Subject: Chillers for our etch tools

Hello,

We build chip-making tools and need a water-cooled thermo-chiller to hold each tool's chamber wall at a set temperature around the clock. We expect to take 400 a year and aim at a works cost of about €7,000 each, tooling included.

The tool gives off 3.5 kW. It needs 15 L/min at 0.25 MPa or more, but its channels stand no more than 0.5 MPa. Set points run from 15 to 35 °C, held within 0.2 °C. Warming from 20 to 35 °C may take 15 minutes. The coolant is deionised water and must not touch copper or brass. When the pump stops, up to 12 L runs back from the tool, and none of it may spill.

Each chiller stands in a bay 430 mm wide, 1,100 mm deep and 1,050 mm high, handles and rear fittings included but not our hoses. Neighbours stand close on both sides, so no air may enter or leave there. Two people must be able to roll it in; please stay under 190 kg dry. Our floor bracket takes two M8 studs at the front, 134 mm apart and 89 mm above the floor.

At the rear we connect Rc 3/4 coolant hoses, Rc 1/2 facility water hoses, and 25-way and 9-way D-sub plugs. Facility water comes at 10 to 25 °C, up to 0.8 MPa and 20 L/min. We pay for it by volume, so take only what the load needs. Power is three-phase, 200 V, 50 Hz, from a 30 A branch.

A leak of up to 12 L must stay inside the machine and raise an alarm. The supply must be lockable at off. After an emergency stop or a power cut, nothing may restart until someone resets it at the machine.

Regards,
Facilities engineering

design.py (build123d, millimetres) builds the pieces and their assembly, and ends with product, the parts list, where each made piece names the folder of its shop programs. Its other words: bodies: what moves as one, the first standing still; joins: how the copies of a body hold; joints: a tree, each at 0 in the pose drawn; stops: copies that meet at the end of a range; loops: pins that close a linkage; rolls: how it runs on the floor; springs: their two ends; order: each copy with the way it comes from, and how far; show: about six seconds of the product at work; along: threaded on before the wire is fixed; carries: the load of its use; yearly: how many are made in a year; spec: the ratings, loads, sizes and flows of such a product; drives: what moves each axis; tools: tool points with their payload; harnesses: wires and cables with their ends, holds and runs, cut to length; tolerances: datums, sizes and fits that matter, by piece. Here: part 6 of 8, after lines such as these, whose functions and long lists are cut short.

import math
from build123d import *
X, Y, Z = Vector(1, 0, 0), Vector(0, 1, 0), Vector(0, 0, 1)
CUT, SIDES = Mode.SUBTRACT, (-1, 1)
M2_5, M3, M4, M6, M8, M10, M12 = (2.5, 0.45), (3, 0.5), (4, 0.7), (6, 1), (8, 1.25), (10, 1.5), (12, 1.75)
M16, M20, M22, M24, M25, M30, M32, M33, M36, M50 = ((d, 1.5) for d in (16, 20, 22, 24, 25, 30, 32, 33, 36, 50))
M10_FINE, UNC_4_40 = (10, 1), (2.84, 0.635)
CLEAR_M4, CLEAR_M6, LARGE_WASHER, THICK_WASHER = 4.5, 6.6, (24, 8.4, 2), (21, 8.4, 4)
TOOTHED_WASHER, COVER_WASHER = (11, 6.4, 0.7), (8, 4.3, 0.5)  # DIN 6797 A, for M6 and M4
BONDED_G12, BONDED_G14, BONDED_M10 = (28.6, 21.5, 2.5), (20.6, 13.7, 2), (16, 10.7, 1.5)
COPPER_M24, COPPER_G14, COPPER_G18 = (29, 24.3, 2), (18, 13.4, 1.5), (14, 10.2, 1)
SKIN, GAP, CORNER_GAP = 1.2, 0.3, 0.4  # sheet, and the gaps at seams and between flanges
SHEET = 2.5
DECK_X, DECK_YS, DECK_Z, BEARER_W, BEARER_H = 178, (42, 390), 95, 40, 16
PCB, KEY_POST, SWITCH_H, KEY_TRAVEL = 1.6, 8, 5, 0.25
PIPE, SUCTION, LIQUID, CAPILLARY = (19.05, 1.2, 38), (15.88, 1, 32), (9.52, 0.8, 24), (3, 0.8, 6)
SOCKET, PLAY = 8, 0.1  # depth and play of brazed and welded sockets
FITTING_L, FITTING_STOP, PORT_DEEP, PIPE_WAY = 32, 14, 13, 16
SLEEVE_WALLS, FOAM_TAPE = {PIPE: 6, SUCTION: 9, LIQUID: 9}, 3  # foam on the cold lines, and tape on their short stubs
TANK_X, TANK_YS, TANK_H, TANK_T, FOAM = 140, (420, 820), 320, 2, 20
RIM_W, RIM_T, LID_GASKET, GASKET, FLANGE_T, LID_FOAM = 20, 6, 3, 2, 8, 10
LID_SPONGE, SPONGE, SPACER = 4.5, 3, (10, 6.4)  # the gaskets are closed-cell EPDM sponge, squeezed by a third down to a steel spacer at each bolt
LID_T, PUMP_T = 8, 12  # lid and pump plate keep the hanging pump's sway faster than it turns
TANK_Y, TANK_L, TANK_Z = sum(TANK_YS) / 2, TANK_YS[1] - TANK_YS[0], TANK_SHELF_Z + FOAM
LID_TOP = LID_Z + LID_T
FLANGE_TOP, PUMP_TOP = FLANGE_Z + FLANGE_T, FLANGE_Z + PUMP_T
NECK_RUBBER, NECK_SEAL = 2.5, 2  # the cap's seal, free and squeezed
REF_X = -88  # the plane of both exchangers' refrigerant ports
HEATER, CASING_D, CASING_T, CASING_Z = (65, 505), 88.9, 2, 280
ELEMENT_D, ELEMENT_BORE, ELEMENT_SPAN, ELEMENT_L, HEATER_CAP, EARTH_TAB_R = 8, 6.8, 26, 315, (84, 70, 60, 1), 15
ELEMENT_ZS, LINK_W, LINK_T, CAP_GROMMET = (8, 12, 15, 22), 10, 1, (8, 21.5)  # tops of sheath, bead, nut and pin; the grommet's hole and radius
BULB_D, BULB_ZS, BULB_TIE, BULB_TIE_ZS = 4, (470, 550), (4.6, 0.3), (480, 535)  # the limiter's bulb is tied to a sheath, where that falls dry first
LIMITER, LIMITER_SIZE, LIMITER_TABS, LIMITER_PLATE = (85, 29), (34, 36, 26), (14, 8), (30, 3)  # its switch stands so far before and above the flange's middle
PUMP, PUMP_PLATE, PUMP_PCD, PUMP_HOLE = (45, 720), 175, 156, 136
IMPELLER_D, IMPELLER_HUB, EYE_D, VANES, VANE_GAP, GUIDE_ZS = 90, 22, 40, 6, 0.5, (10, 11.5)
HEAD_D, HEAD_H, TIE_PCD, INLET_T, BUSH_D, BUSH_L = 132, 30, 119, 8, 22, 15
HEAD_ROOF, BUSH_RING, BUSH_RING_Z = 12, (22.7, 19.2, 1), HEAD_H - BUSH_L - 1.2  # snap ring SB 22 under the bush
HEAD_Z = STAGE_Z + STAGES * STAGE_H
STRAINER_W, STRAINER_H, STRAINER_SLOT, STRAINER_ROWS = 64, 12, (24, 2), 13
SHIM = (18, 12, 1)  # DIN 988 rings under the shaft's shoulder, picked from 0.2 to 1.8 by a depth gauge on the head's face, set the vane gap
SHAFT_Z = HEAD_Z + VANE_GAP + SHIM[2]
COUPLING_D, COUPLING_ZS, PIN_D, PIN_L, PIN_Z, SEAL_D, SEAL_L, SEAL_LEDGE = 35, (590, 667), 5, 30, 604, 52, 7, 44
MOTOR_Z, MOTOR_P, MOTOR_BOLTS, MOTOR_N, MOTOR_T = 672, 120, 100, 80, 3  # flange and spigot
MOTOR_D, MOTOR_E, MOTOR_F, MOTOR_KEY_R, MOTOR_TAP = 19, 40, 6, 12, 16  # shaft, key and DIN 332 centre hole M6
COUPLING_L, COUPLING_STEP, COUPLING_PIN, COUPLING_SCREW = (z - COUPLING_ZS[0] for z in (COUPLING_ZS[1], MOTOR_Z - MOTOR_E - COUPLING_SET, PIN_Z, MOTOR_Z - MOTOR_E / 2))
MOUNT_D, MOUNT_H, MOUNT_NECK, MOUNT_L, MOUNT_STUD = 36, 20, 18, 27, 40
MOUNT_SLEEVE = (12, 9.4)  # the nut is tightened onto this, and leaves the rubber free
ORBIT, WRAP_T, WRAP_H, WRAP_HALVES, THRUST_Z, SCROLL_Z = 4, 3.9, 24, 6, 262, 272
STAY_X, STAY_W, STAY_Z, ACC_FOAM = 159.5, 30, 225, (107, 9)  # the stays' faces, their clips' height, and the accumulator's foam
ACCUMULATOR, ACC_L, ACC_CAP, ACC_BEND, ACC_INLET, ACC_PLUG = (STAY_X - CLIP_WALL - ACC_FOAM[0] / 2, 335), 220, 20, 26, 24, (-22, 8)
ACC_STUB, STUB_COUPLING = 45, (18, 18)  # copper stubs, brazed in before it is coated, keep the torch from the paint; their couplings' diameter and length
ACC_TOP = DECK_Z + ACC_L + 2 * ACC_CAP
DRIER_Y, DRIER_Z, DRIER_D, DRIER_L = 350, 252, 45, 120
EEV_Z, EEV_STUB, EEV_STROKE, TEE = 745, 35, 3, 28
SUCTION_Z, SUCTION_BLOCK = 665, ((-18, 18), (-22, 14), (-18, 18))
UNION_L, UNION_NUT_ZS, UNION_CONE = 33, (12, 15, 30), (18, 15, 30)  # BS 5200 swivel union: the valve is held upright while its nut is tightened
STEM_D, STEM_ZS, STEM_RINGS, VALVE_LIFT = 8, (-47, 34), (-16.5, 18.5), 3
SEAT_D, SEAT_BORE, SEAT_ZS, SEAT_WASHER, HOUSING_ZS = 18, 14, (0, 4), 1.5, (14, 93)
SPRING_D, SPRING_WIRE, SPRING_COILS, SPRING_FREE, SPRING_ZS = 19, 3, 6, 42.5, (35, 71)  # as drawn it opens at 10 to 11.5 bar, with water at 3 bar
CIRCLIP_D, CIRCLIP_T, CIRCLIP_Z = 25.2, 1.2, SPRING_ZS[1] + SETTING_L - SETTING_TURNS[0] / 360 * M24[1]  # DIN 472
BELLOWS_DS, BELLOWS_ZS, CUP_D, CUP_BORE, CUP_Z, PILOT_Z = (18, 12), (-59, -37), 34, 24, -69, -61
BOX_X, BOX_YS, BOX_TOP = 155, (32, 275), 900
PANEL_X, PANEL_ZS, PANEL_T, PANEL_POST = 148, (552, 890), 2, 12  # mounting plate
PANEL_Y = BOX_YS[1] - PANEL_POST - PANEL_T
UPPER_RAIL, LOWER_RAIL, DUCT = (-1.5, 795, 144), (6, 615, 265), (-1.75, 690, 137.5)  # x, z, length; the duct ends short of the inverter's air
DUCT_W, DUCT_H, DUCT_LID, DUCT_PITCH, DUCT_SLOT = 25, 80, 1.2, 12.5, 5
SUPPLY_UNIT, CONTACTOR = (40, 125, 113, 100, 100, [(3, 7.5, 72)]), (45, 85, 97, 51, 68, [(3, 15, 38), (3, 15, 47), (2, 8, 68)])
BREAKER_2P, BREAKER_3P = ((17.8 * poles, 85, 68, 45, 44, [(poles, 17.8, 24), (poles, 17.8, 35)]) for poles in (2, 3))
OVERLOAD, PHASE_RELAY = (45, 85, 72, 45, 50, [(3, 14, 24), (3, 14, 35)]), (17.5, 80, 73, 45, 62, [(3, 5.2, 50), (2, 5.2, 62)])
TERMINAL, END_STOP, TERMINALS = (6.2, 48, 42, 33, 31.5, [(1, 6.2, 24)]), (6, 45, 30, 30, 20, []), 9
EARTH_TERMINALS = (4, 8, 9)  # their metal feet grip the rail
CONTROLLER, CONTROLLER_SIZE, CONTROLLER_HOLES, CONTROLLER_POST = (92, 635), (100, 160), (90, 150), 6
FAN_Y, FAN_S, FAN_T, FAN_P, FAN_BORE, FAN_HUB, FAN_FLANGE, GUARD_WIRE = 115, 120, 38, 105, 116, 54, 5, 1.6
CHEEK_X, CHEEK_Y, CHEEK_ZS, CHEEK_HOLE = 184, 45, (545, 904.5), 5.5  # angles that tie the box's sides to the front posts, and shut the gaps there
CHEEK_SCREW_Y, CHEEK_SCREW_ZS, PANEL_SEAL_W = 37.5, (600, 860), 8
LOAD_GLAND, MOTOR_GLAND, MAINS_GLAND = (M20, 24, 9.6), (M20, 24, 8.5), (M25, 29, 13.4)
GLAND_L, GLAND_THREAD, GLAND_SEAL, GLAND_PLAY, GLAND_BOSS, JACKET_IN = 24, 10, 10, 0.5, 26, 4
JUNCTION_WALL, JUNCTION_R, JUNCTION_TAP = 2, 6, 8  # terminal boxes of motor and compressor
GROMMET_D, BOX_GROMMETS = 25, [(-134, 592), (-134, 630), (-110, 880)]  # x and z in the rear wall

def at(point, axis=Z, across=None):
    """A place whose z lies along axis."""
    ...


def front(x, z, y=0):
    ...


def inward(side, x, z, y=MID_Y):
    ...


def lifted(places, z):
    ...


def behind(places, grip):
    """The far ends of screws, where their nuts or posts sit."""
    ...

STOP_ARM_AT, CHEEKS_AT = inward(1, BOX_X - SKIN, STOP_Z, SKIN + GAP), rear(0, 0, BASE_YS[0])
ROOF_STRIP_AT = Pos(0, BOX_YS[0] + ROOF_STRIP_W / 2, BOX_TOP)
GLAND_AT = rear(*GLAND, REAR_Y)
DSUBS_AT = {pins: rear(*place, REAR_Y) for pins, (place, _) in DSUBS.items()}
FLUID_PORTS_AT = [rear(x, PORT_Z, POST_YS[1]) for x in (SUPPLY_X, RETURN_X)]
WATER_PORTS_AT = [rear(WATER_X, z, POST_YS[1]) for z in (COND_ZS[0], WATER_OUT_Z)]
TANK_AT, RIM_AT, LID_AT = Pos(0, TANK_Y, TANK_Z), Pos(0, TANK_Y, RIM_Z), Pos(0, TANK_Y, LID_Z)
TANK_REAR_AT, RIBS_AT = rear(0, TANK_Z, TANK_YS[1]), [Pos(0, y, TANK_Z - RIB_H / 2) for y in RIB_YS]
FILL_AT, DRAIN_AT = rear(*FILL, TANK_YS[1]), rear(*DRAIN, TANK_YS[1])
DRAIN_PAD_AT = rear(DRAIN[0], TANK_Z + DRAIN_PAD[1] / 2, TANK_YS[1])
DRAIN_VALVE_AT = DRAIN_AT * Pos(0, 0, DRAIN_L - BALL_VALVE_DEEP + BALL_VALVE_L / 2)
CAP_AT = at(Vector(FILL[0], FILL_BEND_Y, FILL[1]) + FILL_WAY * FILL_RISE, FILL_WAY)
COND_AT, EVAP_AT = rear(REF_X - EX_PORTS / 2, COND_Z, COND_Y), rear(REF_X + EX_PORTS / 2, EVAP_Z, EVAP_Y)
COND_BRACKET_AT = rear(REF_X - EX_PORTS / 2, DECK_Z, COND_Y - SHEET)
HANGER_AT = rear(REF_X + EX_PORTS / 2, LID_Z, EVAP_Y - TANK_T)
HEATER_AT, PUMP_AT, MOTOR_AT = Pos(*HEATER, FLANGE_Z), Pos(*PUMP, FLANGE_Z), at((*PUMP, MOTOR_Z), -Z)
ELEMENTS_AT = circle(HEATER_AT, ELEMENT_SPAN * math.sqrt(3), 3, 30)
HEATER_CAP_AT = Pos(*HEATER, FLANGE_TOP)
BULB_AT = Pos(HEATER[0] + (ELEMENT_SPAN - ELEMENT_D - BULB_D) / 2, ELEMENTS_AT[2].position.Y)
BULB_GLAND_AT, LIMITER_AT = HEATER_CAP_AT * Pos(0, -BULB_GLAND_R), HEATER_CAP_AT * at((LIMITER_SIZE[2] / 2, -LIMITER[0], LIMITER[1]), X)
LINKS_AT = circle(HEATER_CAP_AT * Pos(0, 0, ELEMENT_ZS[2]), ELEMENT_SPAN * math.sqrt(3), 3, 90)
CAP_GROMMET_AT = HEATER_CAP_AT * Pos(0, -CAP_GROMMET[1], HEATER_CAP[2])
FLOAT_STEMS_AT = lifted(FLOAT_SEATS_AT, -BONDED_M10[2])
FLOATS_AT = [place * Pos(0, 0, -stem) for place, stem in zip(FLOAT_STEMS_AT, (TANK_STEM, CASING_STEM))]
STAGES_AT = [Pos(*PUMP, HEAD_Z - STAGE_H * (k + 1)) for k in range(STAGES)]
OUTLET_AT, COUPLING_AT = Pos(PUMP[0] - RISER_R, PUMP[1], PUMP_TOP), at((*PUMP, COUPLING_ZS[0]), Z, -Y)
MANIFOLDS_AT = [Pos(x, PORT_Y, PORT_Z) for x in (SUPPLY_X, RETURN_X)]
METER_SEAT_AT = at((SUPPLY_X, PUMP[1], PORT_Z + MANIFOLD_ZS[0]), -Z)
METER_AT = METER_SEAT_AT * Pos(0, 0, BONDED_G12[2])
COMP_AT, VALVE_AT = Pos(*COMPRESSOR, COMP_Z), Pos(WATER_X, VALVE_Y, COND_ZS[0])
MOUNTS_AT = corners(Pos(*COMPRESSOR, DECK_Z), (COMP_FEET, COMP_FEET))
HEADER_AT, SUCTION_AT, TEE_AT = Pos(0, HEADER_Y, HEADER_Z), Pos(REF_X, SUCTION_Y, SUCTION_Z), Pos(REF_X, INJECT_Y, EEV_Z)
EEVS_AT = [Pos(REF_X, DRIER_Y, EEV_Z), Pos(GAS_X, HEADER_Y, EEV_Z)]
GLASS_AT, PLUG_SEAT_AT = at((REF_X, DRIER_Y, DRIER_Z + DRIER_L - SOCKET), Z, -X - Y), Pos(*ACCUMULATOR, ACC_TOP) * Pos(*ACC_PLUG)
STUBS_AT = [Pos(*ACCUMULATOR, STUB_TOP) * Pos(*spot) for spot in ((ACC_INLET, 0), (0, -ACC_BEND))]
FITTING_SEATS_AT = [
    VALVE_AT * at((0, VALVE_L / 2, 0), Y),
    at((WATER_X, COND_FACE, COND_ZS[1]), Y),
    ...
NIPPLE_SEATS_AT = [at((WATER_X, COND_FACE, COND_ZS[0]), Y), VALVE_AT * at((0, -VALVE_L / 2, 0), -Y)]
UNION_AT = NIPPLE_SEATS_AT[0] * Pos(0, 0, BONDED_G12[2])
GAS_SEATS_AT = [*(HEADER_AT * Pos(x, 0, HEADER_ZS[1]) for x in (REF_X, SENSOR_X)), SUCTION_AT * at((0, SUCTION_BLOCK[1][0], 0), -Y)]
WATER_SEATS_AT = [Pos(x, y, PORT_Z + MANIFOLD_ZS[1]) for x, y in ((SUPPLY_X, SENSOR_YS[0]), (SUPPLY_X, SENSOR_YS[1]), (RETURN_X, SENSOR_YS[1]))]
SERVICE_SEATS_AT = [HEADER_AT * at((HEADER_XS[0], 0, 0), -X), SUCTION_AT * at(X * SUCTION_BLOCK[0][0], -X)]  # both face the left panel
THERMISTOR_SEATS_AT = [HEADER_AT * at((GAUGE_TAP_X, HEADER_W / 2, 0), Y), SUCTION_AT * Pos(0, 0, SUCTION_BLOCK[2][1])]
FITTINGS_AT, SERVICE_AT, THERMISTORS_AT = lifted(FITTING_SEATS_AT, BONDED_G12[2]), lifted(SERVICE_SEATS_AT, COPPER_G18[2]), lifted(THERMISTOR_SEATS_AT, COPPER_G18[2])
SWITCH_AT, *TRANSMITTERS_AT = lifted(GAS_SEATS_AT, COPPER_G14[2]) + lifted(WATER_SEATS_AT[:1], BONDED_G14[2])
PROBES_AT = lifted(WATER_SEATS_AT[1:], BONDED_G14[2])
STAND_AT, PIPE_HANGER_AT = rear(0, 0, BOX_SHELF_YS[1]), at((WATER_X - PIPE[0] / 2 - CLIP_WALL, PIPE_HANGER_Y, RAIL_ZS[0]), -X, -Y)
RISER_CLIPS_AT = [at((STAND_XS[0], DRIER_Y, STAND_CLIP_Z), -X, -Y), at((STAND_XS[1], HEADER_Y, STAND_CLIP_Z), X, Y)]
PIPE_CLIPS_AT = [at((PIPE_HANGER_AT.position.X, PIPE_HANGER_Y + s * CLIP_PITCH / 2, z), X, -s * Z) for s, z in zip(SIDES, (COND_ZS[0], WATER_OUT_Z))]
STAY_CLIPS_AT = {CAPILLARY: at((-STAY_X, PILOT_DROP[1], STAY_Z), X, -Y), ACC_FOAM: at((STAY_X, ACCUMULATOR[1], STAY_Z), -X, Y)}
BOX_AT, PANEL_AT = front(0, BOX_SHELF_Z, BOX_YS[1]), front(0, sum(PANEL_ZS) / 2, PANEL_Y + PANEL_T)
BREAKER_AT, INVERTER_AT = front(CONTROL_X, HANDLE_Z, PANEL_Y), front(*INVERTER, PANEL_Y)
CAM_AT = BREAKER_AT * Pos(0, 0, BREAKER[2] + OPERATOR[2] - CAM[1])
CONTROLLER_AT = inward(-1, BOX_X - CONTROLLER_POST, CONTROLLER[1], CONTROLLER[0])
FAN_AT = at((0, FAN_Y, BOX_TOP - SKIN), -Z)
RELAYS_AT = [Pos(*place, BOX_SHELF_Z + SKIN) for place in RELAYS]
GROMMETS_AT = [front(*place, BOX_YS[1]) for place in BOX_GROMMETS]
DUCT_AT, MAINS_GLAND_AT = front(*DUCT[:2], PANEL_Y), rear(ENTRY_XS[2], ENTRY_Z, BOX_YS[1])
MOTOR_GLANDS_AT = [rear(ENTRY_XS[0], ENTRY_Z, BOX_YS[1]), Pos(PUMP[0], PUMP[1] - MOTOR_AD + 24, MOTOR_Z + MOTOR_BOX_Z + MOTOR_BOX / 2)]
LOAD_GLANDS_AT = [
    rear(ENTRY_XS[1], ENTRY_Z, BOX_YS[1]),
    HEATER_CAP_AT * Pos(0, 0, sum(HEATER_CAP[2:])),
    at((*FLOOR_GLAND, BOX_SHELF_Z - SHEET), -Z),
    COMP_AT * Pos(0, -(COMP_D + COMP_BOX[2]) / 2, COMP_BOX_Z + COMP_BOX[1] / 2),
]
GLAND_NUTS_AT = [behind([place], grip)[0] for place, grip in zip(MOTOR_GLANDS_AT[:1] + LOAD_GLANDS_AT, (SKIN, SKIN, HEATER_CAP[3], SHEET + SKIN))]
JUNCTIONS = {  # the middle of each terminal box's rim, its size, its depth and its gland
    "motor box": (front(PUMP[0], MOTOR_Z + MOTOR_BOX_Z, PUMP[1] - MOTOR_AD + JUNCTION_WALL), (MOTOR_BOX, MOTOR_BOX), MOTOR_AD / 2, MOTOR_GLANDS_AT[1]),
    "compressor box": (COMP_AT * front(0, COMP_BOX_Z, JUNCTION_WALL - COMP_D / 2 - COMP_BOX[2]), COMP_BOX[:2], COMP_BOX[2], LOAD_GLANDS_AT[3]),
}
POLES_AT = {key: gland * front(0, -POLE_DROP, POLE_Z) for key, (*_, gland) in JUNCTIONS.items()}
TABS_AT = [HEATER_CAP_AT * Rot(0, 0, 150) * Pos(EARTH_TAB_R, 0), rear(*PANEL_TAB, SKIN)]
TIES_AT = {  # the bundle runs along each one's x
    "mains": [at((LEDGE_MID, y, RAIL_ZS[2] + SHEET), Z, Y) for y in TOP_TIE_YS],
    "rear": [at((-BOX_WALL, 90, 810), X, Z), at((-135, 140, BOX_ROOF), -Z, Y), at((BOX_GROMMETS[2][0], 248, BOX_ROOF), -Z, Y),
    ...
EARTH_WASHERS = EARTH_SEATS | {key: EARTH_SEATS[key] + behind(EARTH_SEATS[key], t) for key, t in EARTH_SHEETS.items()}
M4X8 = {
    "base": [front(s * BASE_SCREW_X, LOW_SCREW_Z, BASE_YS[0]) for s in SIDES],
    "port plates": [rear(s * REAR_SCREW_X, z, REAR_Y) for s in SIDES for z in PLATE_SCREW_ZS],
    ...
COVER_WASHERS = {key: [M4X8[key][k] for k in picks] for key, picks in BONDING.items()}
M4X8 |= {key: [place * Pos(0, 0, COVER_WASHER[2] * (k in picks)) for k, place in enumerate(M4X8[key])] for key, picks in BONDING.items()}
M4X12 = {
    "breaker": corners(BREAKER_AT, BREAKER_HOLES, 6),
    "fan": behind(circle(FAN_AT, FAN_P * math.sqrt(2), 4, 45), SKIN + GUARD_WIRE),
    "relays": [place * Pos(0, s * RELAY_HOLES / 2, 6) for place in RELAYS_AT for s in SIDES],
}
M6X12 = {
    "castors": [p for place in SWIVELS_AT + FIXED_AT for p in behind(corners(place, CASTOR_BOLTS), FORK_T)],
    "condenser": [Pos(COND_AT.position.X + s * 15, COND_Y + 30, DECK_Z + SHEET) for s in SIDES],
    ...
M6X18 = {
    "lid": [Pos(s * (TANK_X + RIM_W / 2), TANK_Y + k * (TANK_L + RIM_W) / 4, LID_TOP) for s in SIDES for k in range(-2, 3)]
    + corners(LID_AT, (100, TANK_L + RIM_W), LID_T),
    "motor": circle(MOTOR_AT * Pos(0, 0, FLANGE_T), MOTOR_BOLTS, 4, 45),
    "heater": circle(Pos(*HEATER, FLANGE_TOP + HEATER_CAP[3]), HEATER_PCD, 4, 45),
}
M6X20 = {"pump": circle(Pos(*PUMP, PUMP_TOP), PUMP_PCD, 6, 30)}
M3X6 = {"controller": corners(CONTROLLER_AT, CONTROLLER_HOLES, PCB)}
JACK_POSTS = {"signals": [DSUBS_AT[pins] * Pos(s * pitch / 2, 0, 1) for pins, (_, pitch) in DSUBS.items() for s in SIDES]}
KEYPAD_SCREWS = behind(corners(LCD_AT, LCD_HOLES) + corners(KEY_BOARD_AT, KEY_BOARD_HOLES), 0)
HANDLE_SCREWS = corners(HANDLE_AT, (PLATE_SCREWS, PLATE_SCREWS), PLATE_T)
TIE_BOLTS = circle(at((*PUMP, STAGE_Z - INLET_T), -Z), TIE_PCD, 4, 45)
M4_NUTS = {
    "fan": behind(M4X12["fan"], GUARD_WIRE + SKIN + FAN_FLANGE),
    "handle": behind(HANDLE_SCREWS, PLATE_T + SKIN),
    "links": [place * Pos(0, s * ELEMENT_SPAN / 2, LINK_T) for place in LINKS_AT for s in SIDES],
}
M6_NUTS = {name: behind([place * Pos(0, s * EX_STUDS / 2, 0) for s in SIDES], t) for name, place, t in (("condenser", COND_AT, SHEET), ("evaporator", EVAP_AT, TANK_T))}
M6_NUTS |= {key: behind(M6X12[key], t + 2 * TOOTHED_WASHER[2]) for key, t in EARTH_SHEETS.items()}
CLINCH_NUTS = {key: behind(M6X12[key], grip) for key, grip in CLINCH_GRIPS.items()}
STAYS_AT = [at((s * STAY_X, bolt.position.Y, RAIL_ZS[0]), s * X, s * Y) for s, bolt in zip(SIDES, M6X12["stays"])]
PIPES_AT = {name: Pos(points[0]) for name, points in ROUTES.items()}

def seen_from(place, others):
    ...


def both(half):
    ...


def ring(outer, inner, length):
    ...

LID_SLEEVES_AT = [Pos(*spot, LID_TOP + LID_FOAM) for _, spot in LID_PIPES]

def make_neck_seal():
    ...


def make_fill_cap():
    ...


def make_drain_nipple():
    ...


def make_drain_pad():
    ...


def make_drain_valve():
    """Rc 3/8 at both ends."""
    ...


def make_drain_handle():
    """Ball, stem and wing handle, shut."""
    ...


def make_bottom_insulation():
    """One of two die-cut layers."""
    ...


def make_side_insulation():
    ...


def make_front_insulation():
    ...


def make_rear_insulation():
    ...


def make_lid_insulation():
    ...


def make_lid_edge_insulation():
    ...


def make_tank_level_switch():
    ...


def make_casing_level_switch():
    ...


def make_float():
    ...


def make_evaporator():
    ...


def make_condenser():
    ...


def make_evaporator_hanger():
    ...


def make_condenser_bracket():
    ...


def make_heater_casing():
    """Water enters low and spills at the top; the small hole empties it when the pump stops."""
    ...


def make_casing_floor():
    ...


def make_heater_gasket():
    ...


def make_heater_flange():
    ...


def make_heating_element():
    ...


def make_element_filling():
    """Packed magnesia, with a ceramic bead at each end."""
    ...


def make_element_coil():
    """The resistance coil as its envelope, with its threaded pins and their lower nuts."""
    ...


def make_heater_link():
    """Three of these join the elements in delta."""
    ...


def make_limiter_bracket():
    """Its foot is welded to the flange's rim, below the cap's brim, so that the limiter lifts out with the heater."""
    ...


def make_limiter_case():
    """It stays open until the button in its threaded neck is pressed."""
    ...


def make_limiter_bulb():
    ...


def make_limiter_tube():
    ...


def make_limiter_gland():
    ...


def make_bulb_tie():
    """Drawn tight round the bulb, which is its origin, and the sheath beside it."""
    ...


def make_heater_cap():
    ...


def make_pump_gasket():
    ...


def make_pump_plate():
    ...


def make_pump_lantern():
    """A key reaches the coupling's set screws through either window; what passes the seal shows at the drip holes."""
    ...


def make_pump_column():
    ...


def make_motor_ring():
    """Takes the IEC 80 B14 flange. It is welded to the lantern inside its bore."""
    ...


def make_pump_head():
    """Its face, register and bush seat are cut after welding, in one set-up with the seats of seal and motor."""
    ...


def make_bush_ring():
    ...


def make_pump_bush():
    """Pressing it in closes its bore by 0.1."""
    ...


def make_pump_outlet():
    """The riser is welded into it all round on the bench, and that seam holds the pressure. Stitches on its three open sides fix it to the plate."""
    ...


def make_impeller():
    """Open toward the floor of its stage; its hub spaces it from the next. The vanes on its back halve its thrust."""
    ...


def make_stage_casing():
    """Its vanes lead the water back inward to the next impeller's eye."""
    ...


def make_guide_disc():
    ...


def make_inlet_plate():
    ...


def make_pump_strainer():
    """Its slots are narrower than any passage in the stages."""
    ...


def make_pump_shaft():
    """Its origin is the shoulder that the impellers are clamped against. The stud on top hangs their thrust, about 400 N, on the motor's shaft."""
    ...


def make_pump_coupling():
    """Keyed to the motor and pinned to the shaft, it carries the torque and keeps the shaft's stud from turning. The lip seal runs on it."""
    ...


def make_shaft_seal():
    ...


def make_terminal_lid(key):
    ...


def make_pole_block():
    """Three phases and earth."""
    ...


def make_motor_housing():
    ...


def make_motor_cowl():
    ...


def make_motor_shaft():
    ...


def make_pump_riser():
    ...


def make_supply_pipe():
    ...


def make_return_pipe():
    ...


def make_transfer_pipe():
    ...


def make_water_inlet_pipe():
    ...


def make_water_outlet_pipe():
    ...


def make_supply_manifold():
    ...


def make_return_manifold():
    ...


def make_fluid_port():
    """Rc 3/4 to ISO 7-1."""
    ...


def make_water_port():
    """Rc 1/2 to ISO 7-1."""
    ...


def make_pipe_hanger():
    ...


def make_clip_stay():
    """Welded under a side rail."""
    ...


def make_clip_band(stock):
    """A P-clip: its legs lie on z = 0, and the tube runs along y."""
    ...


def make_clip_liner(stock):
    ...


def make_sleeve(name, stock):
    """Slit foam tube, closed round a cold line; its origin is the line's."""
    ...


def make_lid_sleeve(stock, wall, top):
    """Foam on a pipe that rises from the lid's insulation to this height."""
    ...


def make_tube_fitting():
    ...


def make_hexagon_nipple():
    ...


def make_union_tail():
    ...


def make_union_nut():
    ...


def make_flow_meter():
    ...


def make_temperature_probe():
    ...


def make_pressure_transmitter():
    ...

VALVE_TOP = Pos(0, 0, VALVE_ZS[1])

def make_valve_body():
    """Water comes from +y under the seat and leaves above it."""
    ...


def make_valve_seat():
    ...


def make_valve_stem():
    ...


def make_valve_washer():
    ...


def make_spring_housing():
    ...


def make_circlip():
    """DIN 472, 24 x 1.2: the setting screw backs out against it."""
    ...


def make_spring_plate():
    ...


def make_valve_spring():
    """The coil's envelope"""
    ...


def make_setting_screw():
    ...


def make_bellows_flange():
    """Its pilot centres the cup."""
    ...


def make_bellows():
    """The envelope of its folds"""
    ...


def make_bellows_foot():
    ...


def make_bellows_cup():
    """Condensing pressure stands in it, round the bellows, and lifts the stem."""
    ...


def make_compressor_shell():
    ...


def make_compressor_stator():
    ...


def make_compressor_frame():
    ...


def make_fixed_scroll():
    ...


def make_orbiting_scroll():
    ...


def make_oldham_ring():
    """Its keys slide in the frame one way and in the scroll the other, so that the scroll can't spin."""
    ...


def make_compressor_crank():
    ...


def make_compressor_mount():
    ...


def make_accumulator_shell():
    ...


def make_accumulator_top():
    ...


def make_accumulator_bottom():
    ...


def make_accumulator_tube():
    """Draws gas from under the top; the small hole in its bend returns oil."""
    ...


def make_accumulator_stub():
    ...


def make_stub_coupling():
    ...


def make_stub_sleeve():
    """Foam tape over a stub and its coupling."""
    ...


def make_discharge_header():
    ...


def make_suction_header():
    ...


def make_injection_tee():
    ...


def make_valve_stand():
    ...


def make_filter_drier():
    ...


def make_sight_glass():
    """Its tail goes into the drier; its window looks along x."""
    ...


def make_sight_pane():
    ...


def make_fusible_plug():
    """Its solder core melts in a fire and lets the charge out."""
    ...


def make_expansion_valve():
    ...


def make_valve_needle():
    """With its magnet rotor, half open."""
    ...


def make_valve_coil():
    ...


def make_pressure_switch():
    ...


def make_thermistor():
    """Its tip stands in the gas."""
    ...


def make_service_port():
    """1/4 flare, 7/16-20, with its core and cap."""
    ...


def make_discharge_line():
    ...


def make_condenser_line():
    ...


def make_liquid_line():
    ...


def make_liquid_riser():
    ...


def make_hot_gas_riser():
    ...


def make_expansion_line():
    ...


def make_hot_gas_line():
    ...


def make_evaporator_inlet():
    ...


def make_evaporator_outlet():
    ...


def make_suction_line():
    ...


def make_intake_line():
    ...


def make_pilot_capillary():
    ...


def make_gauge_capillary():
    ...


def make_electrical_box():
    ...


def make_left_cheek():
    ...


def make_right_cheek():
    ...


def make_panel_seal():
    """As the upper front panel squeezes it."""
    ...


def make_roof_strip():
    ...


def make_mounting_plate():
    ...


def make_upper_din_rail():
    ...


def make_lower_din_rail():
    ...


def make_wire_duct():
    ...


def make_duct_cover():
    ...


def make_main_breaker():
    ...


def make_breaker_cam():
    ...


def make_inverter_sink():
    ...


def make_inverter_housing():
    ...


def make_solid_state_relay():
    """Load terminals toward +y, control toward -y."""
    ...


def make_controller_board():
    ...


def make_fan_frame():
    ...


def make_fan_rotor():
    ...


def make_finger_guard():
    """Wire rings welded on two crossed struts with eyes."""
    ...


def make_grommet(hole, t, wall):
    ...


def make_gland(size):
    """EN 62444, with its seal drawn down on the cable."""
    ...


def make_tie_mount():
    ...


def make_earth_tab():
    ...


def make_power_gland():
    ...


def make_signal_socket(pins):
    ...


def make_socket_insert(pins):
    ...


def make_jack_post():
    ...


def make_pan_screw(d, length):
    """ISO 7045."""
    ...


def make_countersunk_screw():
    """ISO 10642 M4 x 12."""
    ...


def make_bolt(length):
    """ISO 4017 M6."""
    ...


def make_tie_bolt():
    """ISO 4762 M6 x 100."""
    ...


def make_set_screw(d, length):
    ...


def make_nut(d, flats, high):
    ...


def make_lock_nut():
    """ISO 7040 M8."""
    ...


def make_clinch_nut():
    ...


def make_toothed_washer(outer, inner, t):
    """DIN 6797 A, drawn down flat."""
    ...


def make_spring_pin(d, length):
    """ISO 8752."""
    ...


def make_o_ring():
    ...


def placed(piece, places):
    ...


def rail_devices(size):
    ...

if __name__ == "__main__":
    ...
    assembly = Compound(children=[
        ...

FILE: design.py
        CAP_AT * make_fill_cap(),  # Fill cap-1
        CAP_AT * Pos(0, 0, NECK_SEAL - NECK_RUBBER) * make_neck_seal(),  # Neck seal-1
        DRAIN_AT * make_drain_nipple(),  # Drain nipple-1
        DRAIN_PAD_AT * make_drain_pad(),  # Drain pad-1
        DRAIN_VALVE_AT * make_drain_valve(),  # Drain valve-1
        DRAIN_VALVE_AT * make_drain_handle(),  # Drain handle-1
        *placed(make_bottom_insulation(), [TANK_AT * Pos(0, 0, -k * FOAM / 2) for k in (1, 2)]),  # Bottom insulation
        *placed(make_side_insulation(), [inward(s, TANK_X + FOAM, TANK_Z, TANK_Y) for s in SIDES]),  # Side insulation
        front(0, TANK_Z, TANK_YS[0]) * make_front_insulation(),  # Front insulation-1
        TANK_REAR_AT * make_rear_insulation(),  # Rear insulation-1
        LID_AT * Pos(0, 0, LID_T) * make_lid_insulation(),  # Lid insulation-1
        LID_AT * Pos(0, 0, LID_T) * make_lid_edge_insulation(),  # Lid edge insulation-1
        *placed(ring(*BONDED_M10), FLOAT_STEMS_AT),  # Float seal
        FLOAT_STEMS_AT[0] * make_tank_level_switch(),  # Tank level switch-1
        FLOATS_AT[0] * make_float(),  # Tank float-1
        FLOAT_STEMS_AT[1] * make_casing_level_switch(),  # Casing level switch-1
        FLOATS_AT[1] * make_float(),  # Casing float-1

        EVAP_AT * make_evaporator(),  # Evaporator-1
        HANGER_AT * make_evaporator_hanger(),  # Evaporator hanger-1
        COND_AT * make_condenser(),  # Condenser-1
        COND_BRACKET_AT * make_condenser_bracket(),  # Condenser bracket-1
        Pos(*HEATER, CASING_Z) * make_heater_casing(),  # Heater casing-1
        Pos(*HEATER, CASING_Z - CASING_T) * make_casing_floor(),  # Casing floor-1
        HEATER_AT * Pos(0, 0, -(GASKET + SPONGE) / 2) * make_heater_gasket(),  # Heater gasket-1
        *placed(ring(*SPACER, GASKET), [Pos(bolt.position.X, bolt.position.Y, LID_TOP) for bolt in M6X18["heater"] + M6X20["pump"]]),  # Flange spacer
        HEATER_AT * make_heater_flange(),  # Heater flange-1
        *placed(make_heating_element(), ELEMENTS_AT),  # Heating element
        *placed(make_element_filling(), ELEMENTS_AT),  # Element filling
        *placed(make_element_coil(), ELEMENTS_AT),  # Element coil
        *placed(make_heater_link(), LINKS_AT),  # Heater link
        LIMITER_AT * make_limiter_bracket(),  # Limiter bracket-1
        LIMITER_AT * make_limiter_case(),  # Limiter case-1
        LIMITER_AT * Pos(0, 0, LIMITER_PLATE[1]) * make_nut(M10_FINE[0], 14, 4),  # Limiter nut-1
        PIPES_AT["bulb"] * make_limiter_tube(),  # Limiter tube-1
        BULB_GLAND_AT * make_limiter_gland(),  # Limiter gland-1
        BULB_AT * make_limiter_bulb(),  # Limiter bulb-1
        *placed(make_bulb_tie(), [BULB_AT * Pos(0, 0, z) for z in BULB_TIE_ZS]),  # Bulb tie
        HEATER_CAP_AT * make_heater_cap(),  # Heater cap-1

        PUMP_AT * Pos(0, 0, -(GASKET + SPONGE) / 2) * make_pump_gasket(),  # Pump gasket-1
        PUMP_AT * make_pump_plate(),  # Pump plate-1
        Pos(*PUMP, PUMP_TOP) * make_pump_lantern(),  # Pump lantern-1
        Pos(*PUMP, MOTOR_Z - FLANGE_T) * make_motor_ring(),  # Motor ring-1
        Pos(*PUMP, HEAD_Z + HEAD_H) * make_pump_column(),  # Pump column-1
        Pos(*PUMP, HEAD_Z) * make_pump_head(),  # Pump head-1
        Pos(*PUMP, HEAD_Z + HEAD_H - BUSH_L) * make_pump_bush(),  # Pump bush-1
        Pos(*PUMP, HEAD_Z + BUSH_RING_Z) * make_bush_ring(),  # Bush ring-1
        PIPES_AT["pump riser"] * make_pump_riser(),  # Pump riser-1
        OUTLET_AT * make_pump_outlet(),  # Pump outlet-1
        *placed(make_stage_casing(), STAGES_AT),  # Stage casing
        *placed(make_guide_disc(), lifted(STAGES_AT, GUIDE_ZS[0])),  # Guide disc
        *placed(make_impeller(), lifted(STAGES_AT, VANE_GAP)),  # Impeller
        STAGES_AT[-1] * make_inlet_plate(),  # Inlet plate-1
        STAGES_AT[-1] * Pos(0, 0, -INLET_T - STRAINER_H) * make_pump_strainer(),  # Pump strainer-1
        Pos(*PUMP, SHAFT_Z) * make_pump_shaft(),  # Pump shaft-1
        Pos(*PUMP, SHAFT_Z - SHIM[2]) * ring(*SHIM),  # Shaft shim-1
        STAGES_AT[-1] * at(Z * VANE_GAP, -Z) * ring(*THICK_WASHER),  # Impeller washer-1
        STAGES_AT[-1] * at(Z * (VANE_GAP - THICK_WASHER[2]), -Z) * make_lock_nut(),  # Impeller nut-1
        COUPLING_AT * make_pump_coupling(),  # Pump coupling-1
        at((PUMP[0] - PIN_L / 2, PUMP[1], PIN_Z), X) * make_spring_pin(PIN_D, PIN_L),  # Coupling pin-1
        COUPLING_AT * at((MOTOR_KEY_R + 6, 0, COUPLING_SCREW), X) * make_set_screw(6, 6),  # Set screw M6-1
        COUPLING_AT * at((0, MOTOR_D / 2 + 8, COUPLING_SCREW), Y) * make_set_screw(6, 8),  # Set screw M6x8-1
        Pos(*PUMP, PUMP_TOP - SEAL_L) * make_shaft_seal(),  # Shaft seal-1
        MOTOR_AT * make_motor_housing(),  # Pump motor housing-1
        MOTOR_AT * make_motor_cowl(),  # Pump motor cowl-1
        MOTOR_AT * make_motor_shaft(),  # Pump motor shaft-1
        POLES_AT["motor box"] * make_pole_block(),  # Pump motor terminals-1
        JUNCTIONS["motor box"][0] * make_terminal_lid("motor box"),  # Pump motor lid-1

        PIPES_AT["supply"] * make_supply_pipe(),  # Supply pipe-1
        PIPES_AT["return"] * make_return_pipe(),  # Return pipe-1
        PIPES_AT["transfer"] * make_transfer_pipe(),  # Transfer pipe-1
        PIPES_AT["water in"] * make_water_inlet_pipe(),  # Water inlet pipe-1
        PIPES_AT["water out"] * make_water_outlet_pipe(),  # Water outlet pipe-1
        MANIFOLDS_AT[0] * make_supply_manifold(),  # Supply manifold-1
        MANIFOLDS_AT[1] * make_return_manifold(),  # Return manifold-1
        *placed(make_fluid_port(), FLUID_PORTS_AT),  # Fluid port
        *placed(make_water_port(), WATER_PORTS_AT),  # Water port
        *placed(make_nut(M36[0], 46, 8), lifted(FLUID_PORTS_AT, SHEET)),  # Bulkhead nut M36
        *placed(make_nut(M30[0], 36, 8), lifted(WATER_PORTS_AT, SHEET)),  # Bulkhead nut M30
        *placed(make_tube_fitting(), FITTINGS_AT),  # Tube fitting
        *placed(ring(*BONDED_G12), [*FITTING_SEATS_AT, *NIPPLE_SEATS_AT, METER_SEAT_AT]),  # Fitting seal
        UNION_AT * make_union_tail(),  # Union tail-1
        UNION_AT * make_union_nut(),  # Union nut-1
        UNION_AT * Pos(0, 0, UNION_L) * make_hexagon_nipple(),  # Hexagon nipple-1
        METER_AT * make_flow_meter(),  # Flow meter-1
        *placed(ring(*BONDED_G14), WATER_SEATS_AT),  # Sensor seal
        *placed(make_temperature_probe(), PROBES_AT),  # Temperature probe
        *placed(make_pressure_transmitter(), TRANSMITTERS_AT),  # Pressure transmitter
        PIPE_HANGER_AT * make_pipe_hanger(),  # Pipe hanger-1
        *placed(make_clip_band(PIPE), PIPE_CLIPS_AT),  # Pipe clip
        *placed(make_clip_liner(PIPE), PIPE_CLIPS_AT),  # Pipe clip liner
        PIPES_AT["supply"] * make_sleeve("supply", PIPE),  # Supply sleeve-1
        LID_SLEEVES_AT[0] * make_lid_sleeve(PIPE, SLEEVE_WALLS[PIPE], FITTINGS_AT[4].position.Z - FITTING_L),  # Return sleeve-1

        VALVE_AT * make_valve_body(),  # Valve body-1
        VALVE_AT * make_valve_seat(),  # Valve seat-1
        VALVE_AT * make_valve_stem(),  # Valve stem-1
        VALVE_AT * Pos(0, 0, SEAT_ZS[1]) * make_valve_washer(),  # Valve washer-1
        *placed(make_o_ring(), [VALVE_AT * Pos(0, 0, z) for z in STEM_RINGS]),  # Stem seal
        VALVE_AT * VALVE_TOP * ring(*COPPER_M24),  # Housing ring-1
        VALVE_AT * make_spring_housing(),  # Spring housing-1
        VALVE_AT * Pos(0, 0, SPRING_ZS[0]) * make_spring_plate(),  # Spring plate-1
        VALVE_AT * Pos(0, 0, SPRING_ZS[0]) * make_valve_spring(),  # Valve spring-1
        VALVE_AT * Pos(0, 0, SPRING_ZS[1]) * make_setting_screw(),  # Setting screw-1
        VALVE_AT * Pos(0, 0, CIRCLIP_Z) * make_circlip(),  # Circlip-1
        VALVE_AT * make_bellows_flange(),  # Bellows flange-1
        VALVE_AT * Pos(0, 0, BELLOWS_ZS[0]) * make_bellows(),  # Bellows-1
        VALVE_AT * make_bellows_foot(),  # Bellows foot-1
        VALVE_AT * make_bellows_cup(),  # Bellows cup-1

        COMP_AT * make_compressor_shell(),  # Compressor shell-1
        COMP_AT * make_compressor_stator(),  # Compressor stator-1
        COMP_AT * make_compressor_frame(),  # Compressor frame-1
        COMP_AT * make_fixed_scroll(),  # Fixed scroll-1
        COMP_AT * Pos(0, ORBIT) * make_orbiting_scroll(),  # Orbiting scroll-1
        COMP_AT * make_oldham_ring(),  # Oldham ring-1
        COMP_AT * make_compressor_crank(),  # Compressor crank-1
        POLES_AT["compressor box"] * make_pole_block(),  # Compressor terminals-1
        JUNCTIONS["compressor box"][0] * make_terminal_lid("compressor box"),  # Compressor lid-1
        *placed(make_compressor_mount(), MOUNTS_AT),  # Compressor mount
        *placed(ring(*MOUNT_SLEEVE, MOUNT_L), MOUNTS_AT),  # Mount sleeve
        *placed(ring(*LARGE_WASHER), lifted(MOUNTS_AT, MOUNT_L)),  # Mount washer
        *placed(make_lock_nut(), lifted(MOUNTS_AT, MOUNT_L + LARGE_WASHER[2])),  # Mount nut
        Pos(*ACCUMULATOR, DECK_Z + ACC_CAP) * make_accumulator_shell(),  # Accumulator shell-1
        at((*ACCUMULATOR, DECK_Z + ACC_CAP), -Z) * make_accumulator_bottom(),  # Accumulator bottom-1
        Pos(*ACCUMULATOR, ACC_TOP - ACC_CAP) * make_accumulator_top(),  # Accumulator top-1
        STUBS_AT[1] * make_accumulator_tube(),  # Accumulator tube-1
        STUBS_AT[0] * Pos(0, 0, -SOCKET - ACC_STUB) * make_accumulator_stub(),  # Accumulator stub-1

        *placed(make_stub_coupling(), lifted(STUBS_AT, -SOCKET)),  # Stub coupling
        *placed(make_stub_sleeve(), STUBS_AT),  # Stub sleeve
        Pos(*ACCUMULATOR, DECK_Z) * ring(ACC_FOAM[0], ACC_FOAM[0] - 2 * ACC_FOAM[1], ACC_TOP - DECK_Z),  # Accumulator sleeve-1
        PLUG_SEAT_AT * Pos(0, 0, COPPER_G18[2]) * make_fusible_plug(),  # Fusible plug-1
        HEADER_AT * make_discharge_header(),  # Discharge header-1
        SUCTION_AT * make_suction_header(),  # Suction header-1
        TEE_AT * make_injection_tee(),  # Injection tee-1
        STAND_AT * make_valve_stand(),  # Valve stand-1
        Pos(REF_X, DRIER_Y, DRIER_Z) * make_filter_drier(),  # Filter drier-1
        GLASS_AT * make_sight_glass(),  # Sight glass-1
        GLASS_AT * make_sight_pane(),  # Sight pane-1
        *placed(make_expansion_valve(), EEVS_AT),  # Expansion valve
        *placed(make_valve_needle(), EEVS_AT),  # Valve needle
        *placed(make_valve_coil(), EEVS_AT),  # Valve coil
        *placed(ring(*COPPER_G14), GAS_SEATS_AT),  # Sensor ring
        SWITCH_AT * make_pressure_switch(),  # Pressure switch-1
        *placed(ring(*COPPER_G18), [*SERVICE_SEATS_AT, PLUG_SEAT_AT, *THERMISTOR_SEATS_AT]),  # Service ring
        *placed(make_service_port(), SERVICE_AT),  # Service port
        *placed(make_thermistor(), THERMISTORS_AT),  # Thermistor
        PIPES_AT["discharge"] * make_discharge_line(),  # Discharge line-1
        PIPES_AT["condenser"] * make_condenser_line(),  # Condenser line-1
        PIPES_AT["liquid"] * make_liquid_line(),  # Liquid line-1
        PIPES_AT["liquid riser"] * make_liquid_riser(),  # Liquid riser-1
        PIPES_AT["gas riser"] * make_hot_gas_riser(),  # Hot gas riser-1
        PIPES_AT["expansion"] * make_expansion_line(),  # Expansion line-1
        PIPES_AT["hot gas"] * make_hot_gas_line(),  # Hot gas line-1
        PIPES_AT["evaporator in"] * make_evaporator_inlet(),  # Evaporator inlet-1
        PIPES_AT["evaporator out"] * make_evaporator_outlet(),  # Evaporator outlet-1
        PIPES_AT["suction"] * make_suction_line(),  # Suction line-1
        PIPES_AT["intake"] * make_intake_line(),  # Intake line-1
        PIPES_AT["pilot"] * make_pilot_capillary(),  # Pilot capillary-1
        PIPES_AT["gauge"] * make_gauge_capillary(),  # Gauge capillary-1
        PIPES_AT["suction"] * make_sleeve("suction", SUCTION),  # Suction sleeve-1
        PIPES_AT["intake"] * make_sleeve("intake", SUCTION),  # Intake sleeve-1
        PIPES_AT["expansion"] * make_sleeve("expansion", LIQUID),  # Expansion sleeve-1
        LID_SLEEVES_AT[1] * make_lid_sleeve(SUCTION, FOAM_TAPE, SUCTION_Z + SUCTION_BLOCK[2][0]),  # Outlet sleeve-1
        LID_SLEEVES_AT[2] * make_lid_sleeve(LIQUID, FOAM_TAPE, EEV_Z - TEE / 2),  # Inlet sleeve-1
        *placed(make_clip_band(LIQUID), RISER_CLIPS_AT),  # Riser clip
        *placed(make_clip_liner(LIQUID), RISER_CLIPS_AT),  # Riser clip liner
        *placed(make_clip_stay(), STAYS_AT),  # Clip stay
        STAY_CLIPS_AT[CAPILLARY] * make_clip_band(CAPILLARY),  # Capillary clip-1
        STAY_CLIPS_AT[CAPILLARY] * make_clip_liner(CAPILLARY),  # Capillary clip liner-1
        STAY_CLIPS_AT[ACC_FOAM] * make_clip_band(ACC_FOAM),  # Accumulator clip-1
        STAY_CLIPS_AT[ACC_FOAM] * make_clip_liner(ACC_FOAM),  # Accumulator clip liner-1

        BOX_AT * make_electrical_box(),  # Electrical box-1
        CHEEKS_AT * make_left_cheek(),  # Left cheek-1
        CHEEKS_AT * make_right_cheek(),  # Right cheek-1
        *placed(make_panel_seal(), [Pos(x, 0) for x in both(CHEEK_X - PANEL_SEAL_W / 2)]),  # Panel seal
        ROOF_STRIP_AT * make_roof_strip(),  # Roof strip-1
        PANEL_AT * make_mounting_plate(),  # Mounting plate-1
        *placed(ring(7.1, M4[0], PANEL_POST), lifted(M4X8["panel"], -PANEL_T - PANEL_POST)),  # Standoff M4
        *placed(ring(4.2, M3[0], CONTROLLER_POST), lifted(M3X6["controller"], -PCB - CONTROLLER_POST)),  # Standoff M3
        front(*UPPER_RAIL[:2], PANEL_Y) * make_upper_din_rail(),  # Upper DIN rail-1
        front(*LOWER_RAIL[:2], PANEL_Y) * make_lower_din_rail(),  # Lower DIN rail-1
        DUCT_AT * make_wire_duct(),  # Wire duct-1
        DUCT_AT * Pos(0, 0, DUCT_H) * make_duct_cover(),  # Duct cover-1
        *rail_devices(END_STOP),  # End stop
        *rail_devices(SUPPLY_UNIT),  # Power supply
        *rail_devices(BREAKER_2P),  # Control breaker
        *rail_devices(BREAKER_3P),  # Load breaker
        *rail_devices(OVERLOAD),  # Overload breaker
        *rail_devices(PHASE_RELAY),  # Phase relay
        *rail_devices(CONTACTOR),  # Contactor
        *[terminal for k, terminal in enumerate(rail_devices(TERMINAL), 1) if k not in EARTH_TERMINALS],  # Terminal
        *[terminal for k, terminal in enumerate(rail_devices(TERMINAL), 1) if k in EARTH_TERMINALS],  # Earth terminal
        BREAKER_AT * make_main_breaker(),  # Main breaker-1
        CAM_AT * make_breaker_cam(),  # Breaker cam-1
        INVERTER_AT * make_inverter_sink(),  # Inverter sink-1
        INVERTER_AT * make_inverter_housing(),  # Inverter housing-1
        *placed(make_solid_state_relay(), RELAYS_AT),  # Solid state relay
        CONTROLLER_AT * make_controller_board(),  # Controller board-1
        FAN_AT * make_fan_frame(),  # Fan frame-1
        FAN_AT * make_fan_rotor(),  # Fan rotor-1
        Pos(0, FAN_Y, BOX_TOP) * make_finger_guard(),  # Finger guard-1
        *placed(make_grommet(GROMMET_D, SKIN, 3), GROMMETS_AT),  # Grommet
        CAP_GROMMET_AT * make_grommet(CAP_GROMMET[0], HEATER_CAP[3], 1.5),  # Cap grommet-1
        *placed(make_gland(LOAD_GLAND), LOAD_GLANDS_AT),  # Load gland
        *placed(make_gland(MOTOR_GLAND), MOTOR_GLANDS_AT),  # Screen gland
        MAINS_GLAND_AT * make_gland(MAINS_GLAND),  # Mains gland-1
        GLAND_AT * make_power_gland(),  # Power gland-1
        *placed(make_nut(M20[0], 26, 5), GLAND_NUTS_AT),  # Gland nut M20
        *placed(make_nut(M25[0], 32, 6), behind([MAINS_GLAND_AT], SKIN)),  # Gland nut M25
        *placed(make_nut(M32[0], 41, 7), behind([GLAND_AT], SHEET)),  # Gland nut
        *placed(make_tie_mount(), TIES_AT),  # Tie mount
        *placed(make_earth_tab(), TABS_AT),  # Earth tab
        DSUBS_AT[25] * make_signal_socket(25),  # Contact socket-1
        DSUBS_AT[25] * make_socket_insert(25),  # Contact insert-1
        DSUBS_AT[9] * make_signal_socket(9),  # Serial socket-1
        DSUBS_AT[9] * make_socket_insert(9),  # Serial insert-1
        *placed(make_jack_post(), JACK_POSTS),  # Jack post

        *placed(make_pan_screw(2.5, 6), KEYPAD_SCREWS),  # Keypad screw
        *placed(make_pan_screw(3, 6), M3X6),  # Screw M3x6
        *placed(make_pan_screw(4, 8), M4X8),  # Screw M4x8
        *placed(make_pan_screw(4, 12), M4X12),  # Screw M4x12
        *placed(make_countersunk_screw(), HANDLE_SCREWS),  # Handle screw
        *placed(make_bolt(12), M6X12),  # Bolt M6x12
        *placed(make_bolt(18), M6X18),  # Bolt M6x18
        *placed(make_bolt(20), M6X20),  # Bolt M6x20
        *placed(make_tie_bolt(), TIE_BOLTS),  # Tie bolt
        *placed(make_nut(4, 7, 3.2), M4_NUTS),  # Nut M4
        *placed(make_nut(6, 10, 5.2), M6_NUTS),  # Nut M6
        *placed(make_clinch_nut(), CLINCH_NUTS),  # Clinch nut
        *placed(make_toothed_washer(*TOOTHED_WASHER), EARTH_WASHERS),  # Toothed washer
        *placed(make_toothed_washer(*COVER_WASHER), COVER_WASHERS),  # Cover washer
    ])


# ---------------------------------------------------------------- the product

STEEL, SHEET_STEEL, STAINLESS, BRASS = "mild steel S235", "steel DC01", "stainless steel 304", "brass C360"
MADE = {
    (STEEL, "#9c9c9c paint"): ["Base", "Pan front", "Pan rear", "Pan socket", "Castor pad", "Rear castor pad", "Anchor bar", "Deck", "Deck boss", "Deck bar", "Post sole", "Left post", "Right post",
                               "Tank rail", "Side rail", "Left top rail", "Right top rail", "Front rail", "Tank shelf", "Box shelf",
                               "Cross rail", "Tank bearer", "Clip stay", "Lower port plate", "Upper port plate", "Stop bracket", "Interlock bracket",
                               "Gauge bracket", "Condenser bracket", "Pipe hanger", "Valve stand", "Left cheek", "Right cheek", "Roof strip"],
    (SHEET_STEEL, "white paint"): ["Top cover"],
    (SHEET_STEEL, "#c2c2c2 paint"): ["Lower front panel", "Upper front panel", "Rear panel", "Splash plate"],
    (STEEL, "#c2c2c2 paint"): ["Rear stiffener"],
    (SHEET_STEEL, "#9a869b paint"): ["Left panel", "Right panel"],
    ("galvanised steel DX51D", "zinc steel"): ["Electrical box", "Mounting plate", "Side lip", "Front lip"],
    (STEEL, "zinc steel"): ["Breaker shaft"],
    (STEEL, "black paint"): ["Accumulator shell", "Accumulator bottom", "Accumulator top"],
    ("aluminium 6061-T6", "aluminium"): ["Handle collar"],
    ("aluminium 3003-H14", "aluminium"): ["Heater cap"],
    (STAINLESS, "stainless steel"): [
        "Tank trough", "Tank side", "Tank rim", "Tank foot", "Tank rib", "Tank lid", "Overflow pipe", "Level boss", "Fill socket", "Fill neck", "Drain nipple", "Drain pad",
        "Evaporator hanger", "Evaporator inlet", "Evaporator outlet", "Heater casing", "Casing floor", "Heater flange", "Limiter bracket", "Pump plate", "Pump lantern", "Motor ring", "Pump column", "Pump head",
        "Pump riser", "Pump outlet", "Stage casing", "Guide disc", "Impeller", "Inlet plate", "Pump strainer", "Supply pipe", "Return pipe", "Transfer pipe", "Water inlet pipe",
        "Water outlet pipe", "Supply manifold", "Return manifold", "Fluid port", "Water port", "Lock plate"],
    ("stainless spring steel 301", "stainless steel"): ["Valve spring", "Lock spring"],
    ("stainless steel 316", "stainless steel"): ["Pump shaft", "Pump coupling"],
    ("stainless steel 303", "stainless steel"): ["Valve seat", "Valve stem", "Setting screw"],
    (BRASS, "brass"): ["Valve body", "Spring housing", "Spring plate", "Bellows flange", "Bellows foot", "Bellows cup", "Discharge header", "Suction header", "Injection tee"],
    ("brass C260", "brass"): ["Heater link"],
    ("phosphor bronze", "bronze"): ["Bellows"],
    ("copper", "copper"): ["Discharge line", "Condenser line", "Liquid line", "Liquid riser", "Hot gas riser", "Expansion line", "Hot gas line", "Suction line", "Intake line",
                           "Accumulator tube", "Accumulator stub", "Pilot capillary", "Gauge capillary"],
    ("PEEK", "#b9a888 plastic"): ["Pump bush"],
    ("rubber EPDM", "black rubber"): ["Neck seal"],
    ("foam", "black foam"): ["Lid gasket", "Lid end gasket", "Heater gasket", "Pump gasket"],  # closed-cell EPDM sponge
    ("rubber NBR", "black rubber"): ["Valve washer"],
    ("foam", "#38383a foam"): ["Bottom insulation", "Side insulation", "Front insulation", "Rear insulation", "Lid insulation", "Lid edge insulation"],
    ("acetal (POM)", "#f4ee28 plastic"): ["Stop guard"],
    ("PP", "black plastic"): ["Fill cap"],
    ("PC V0", "black plastic"): ["Handle", "Handle plate"],
    ("ABS", "white plastic"): ["Pull"],
    ("PA12", "white plastic"): ["Run key"],
    ("PA12", "black plastic"): ["Grip insert"],
    ("PA12", "#2767b1 plastic"): ["Wide key", "Cursor key"],
    ("PET", "#2767b1 plastic"): ["Keypad film"],
    ("acrylic", "dark grey clear"): ["Display window"],
    ("acrylic", "#d8d8d0 plastic"): ["Lamp lens"],
    ("FR4", "green"): ["Key board", "Controller board"],
}


def point(place, z=0):
    return [round(v, 3) for v in (place * Pos(0, 0, z)).position]


def way(place):
    return [round(v, 6) for v in place.z_axis.direction]


def male(size, start, end, place=Pos()):
    return {"male": True, "d": size[0], "pitch": size[1], "from": point(place, start), "to": point(place, end)}


def female(*sizes):
    return {**male(*sizes), "male": False}


def box_threads(key, place):
    gland, *bosses = seen_from(place, [JUNCTIONS[key][3], *lifted(M4X8[key], -JUNCTION_WALL)])
    return [female(M20, -GLAND_THREAD, 0, gland), *(female(M4, -JUNCTION_TAP, 0, boss) for boss in bosses)]


def part(material, finish, grams, *threads):
    return {"material": material, "finish": finish, "grams": grams, **({"threads": list(threads)} if threads else {})}


def fits(seat, *rounds):
    """A point on the face where a piece seats, and its round features on the z axis: diameter, height and ISO 286 band."""
    return {"general": "ISO 2768-mK", "datums": [list(seat)], "features": [{"at": [0, 0, z], "d": d, "size": band} for d, z, band in rounds]}
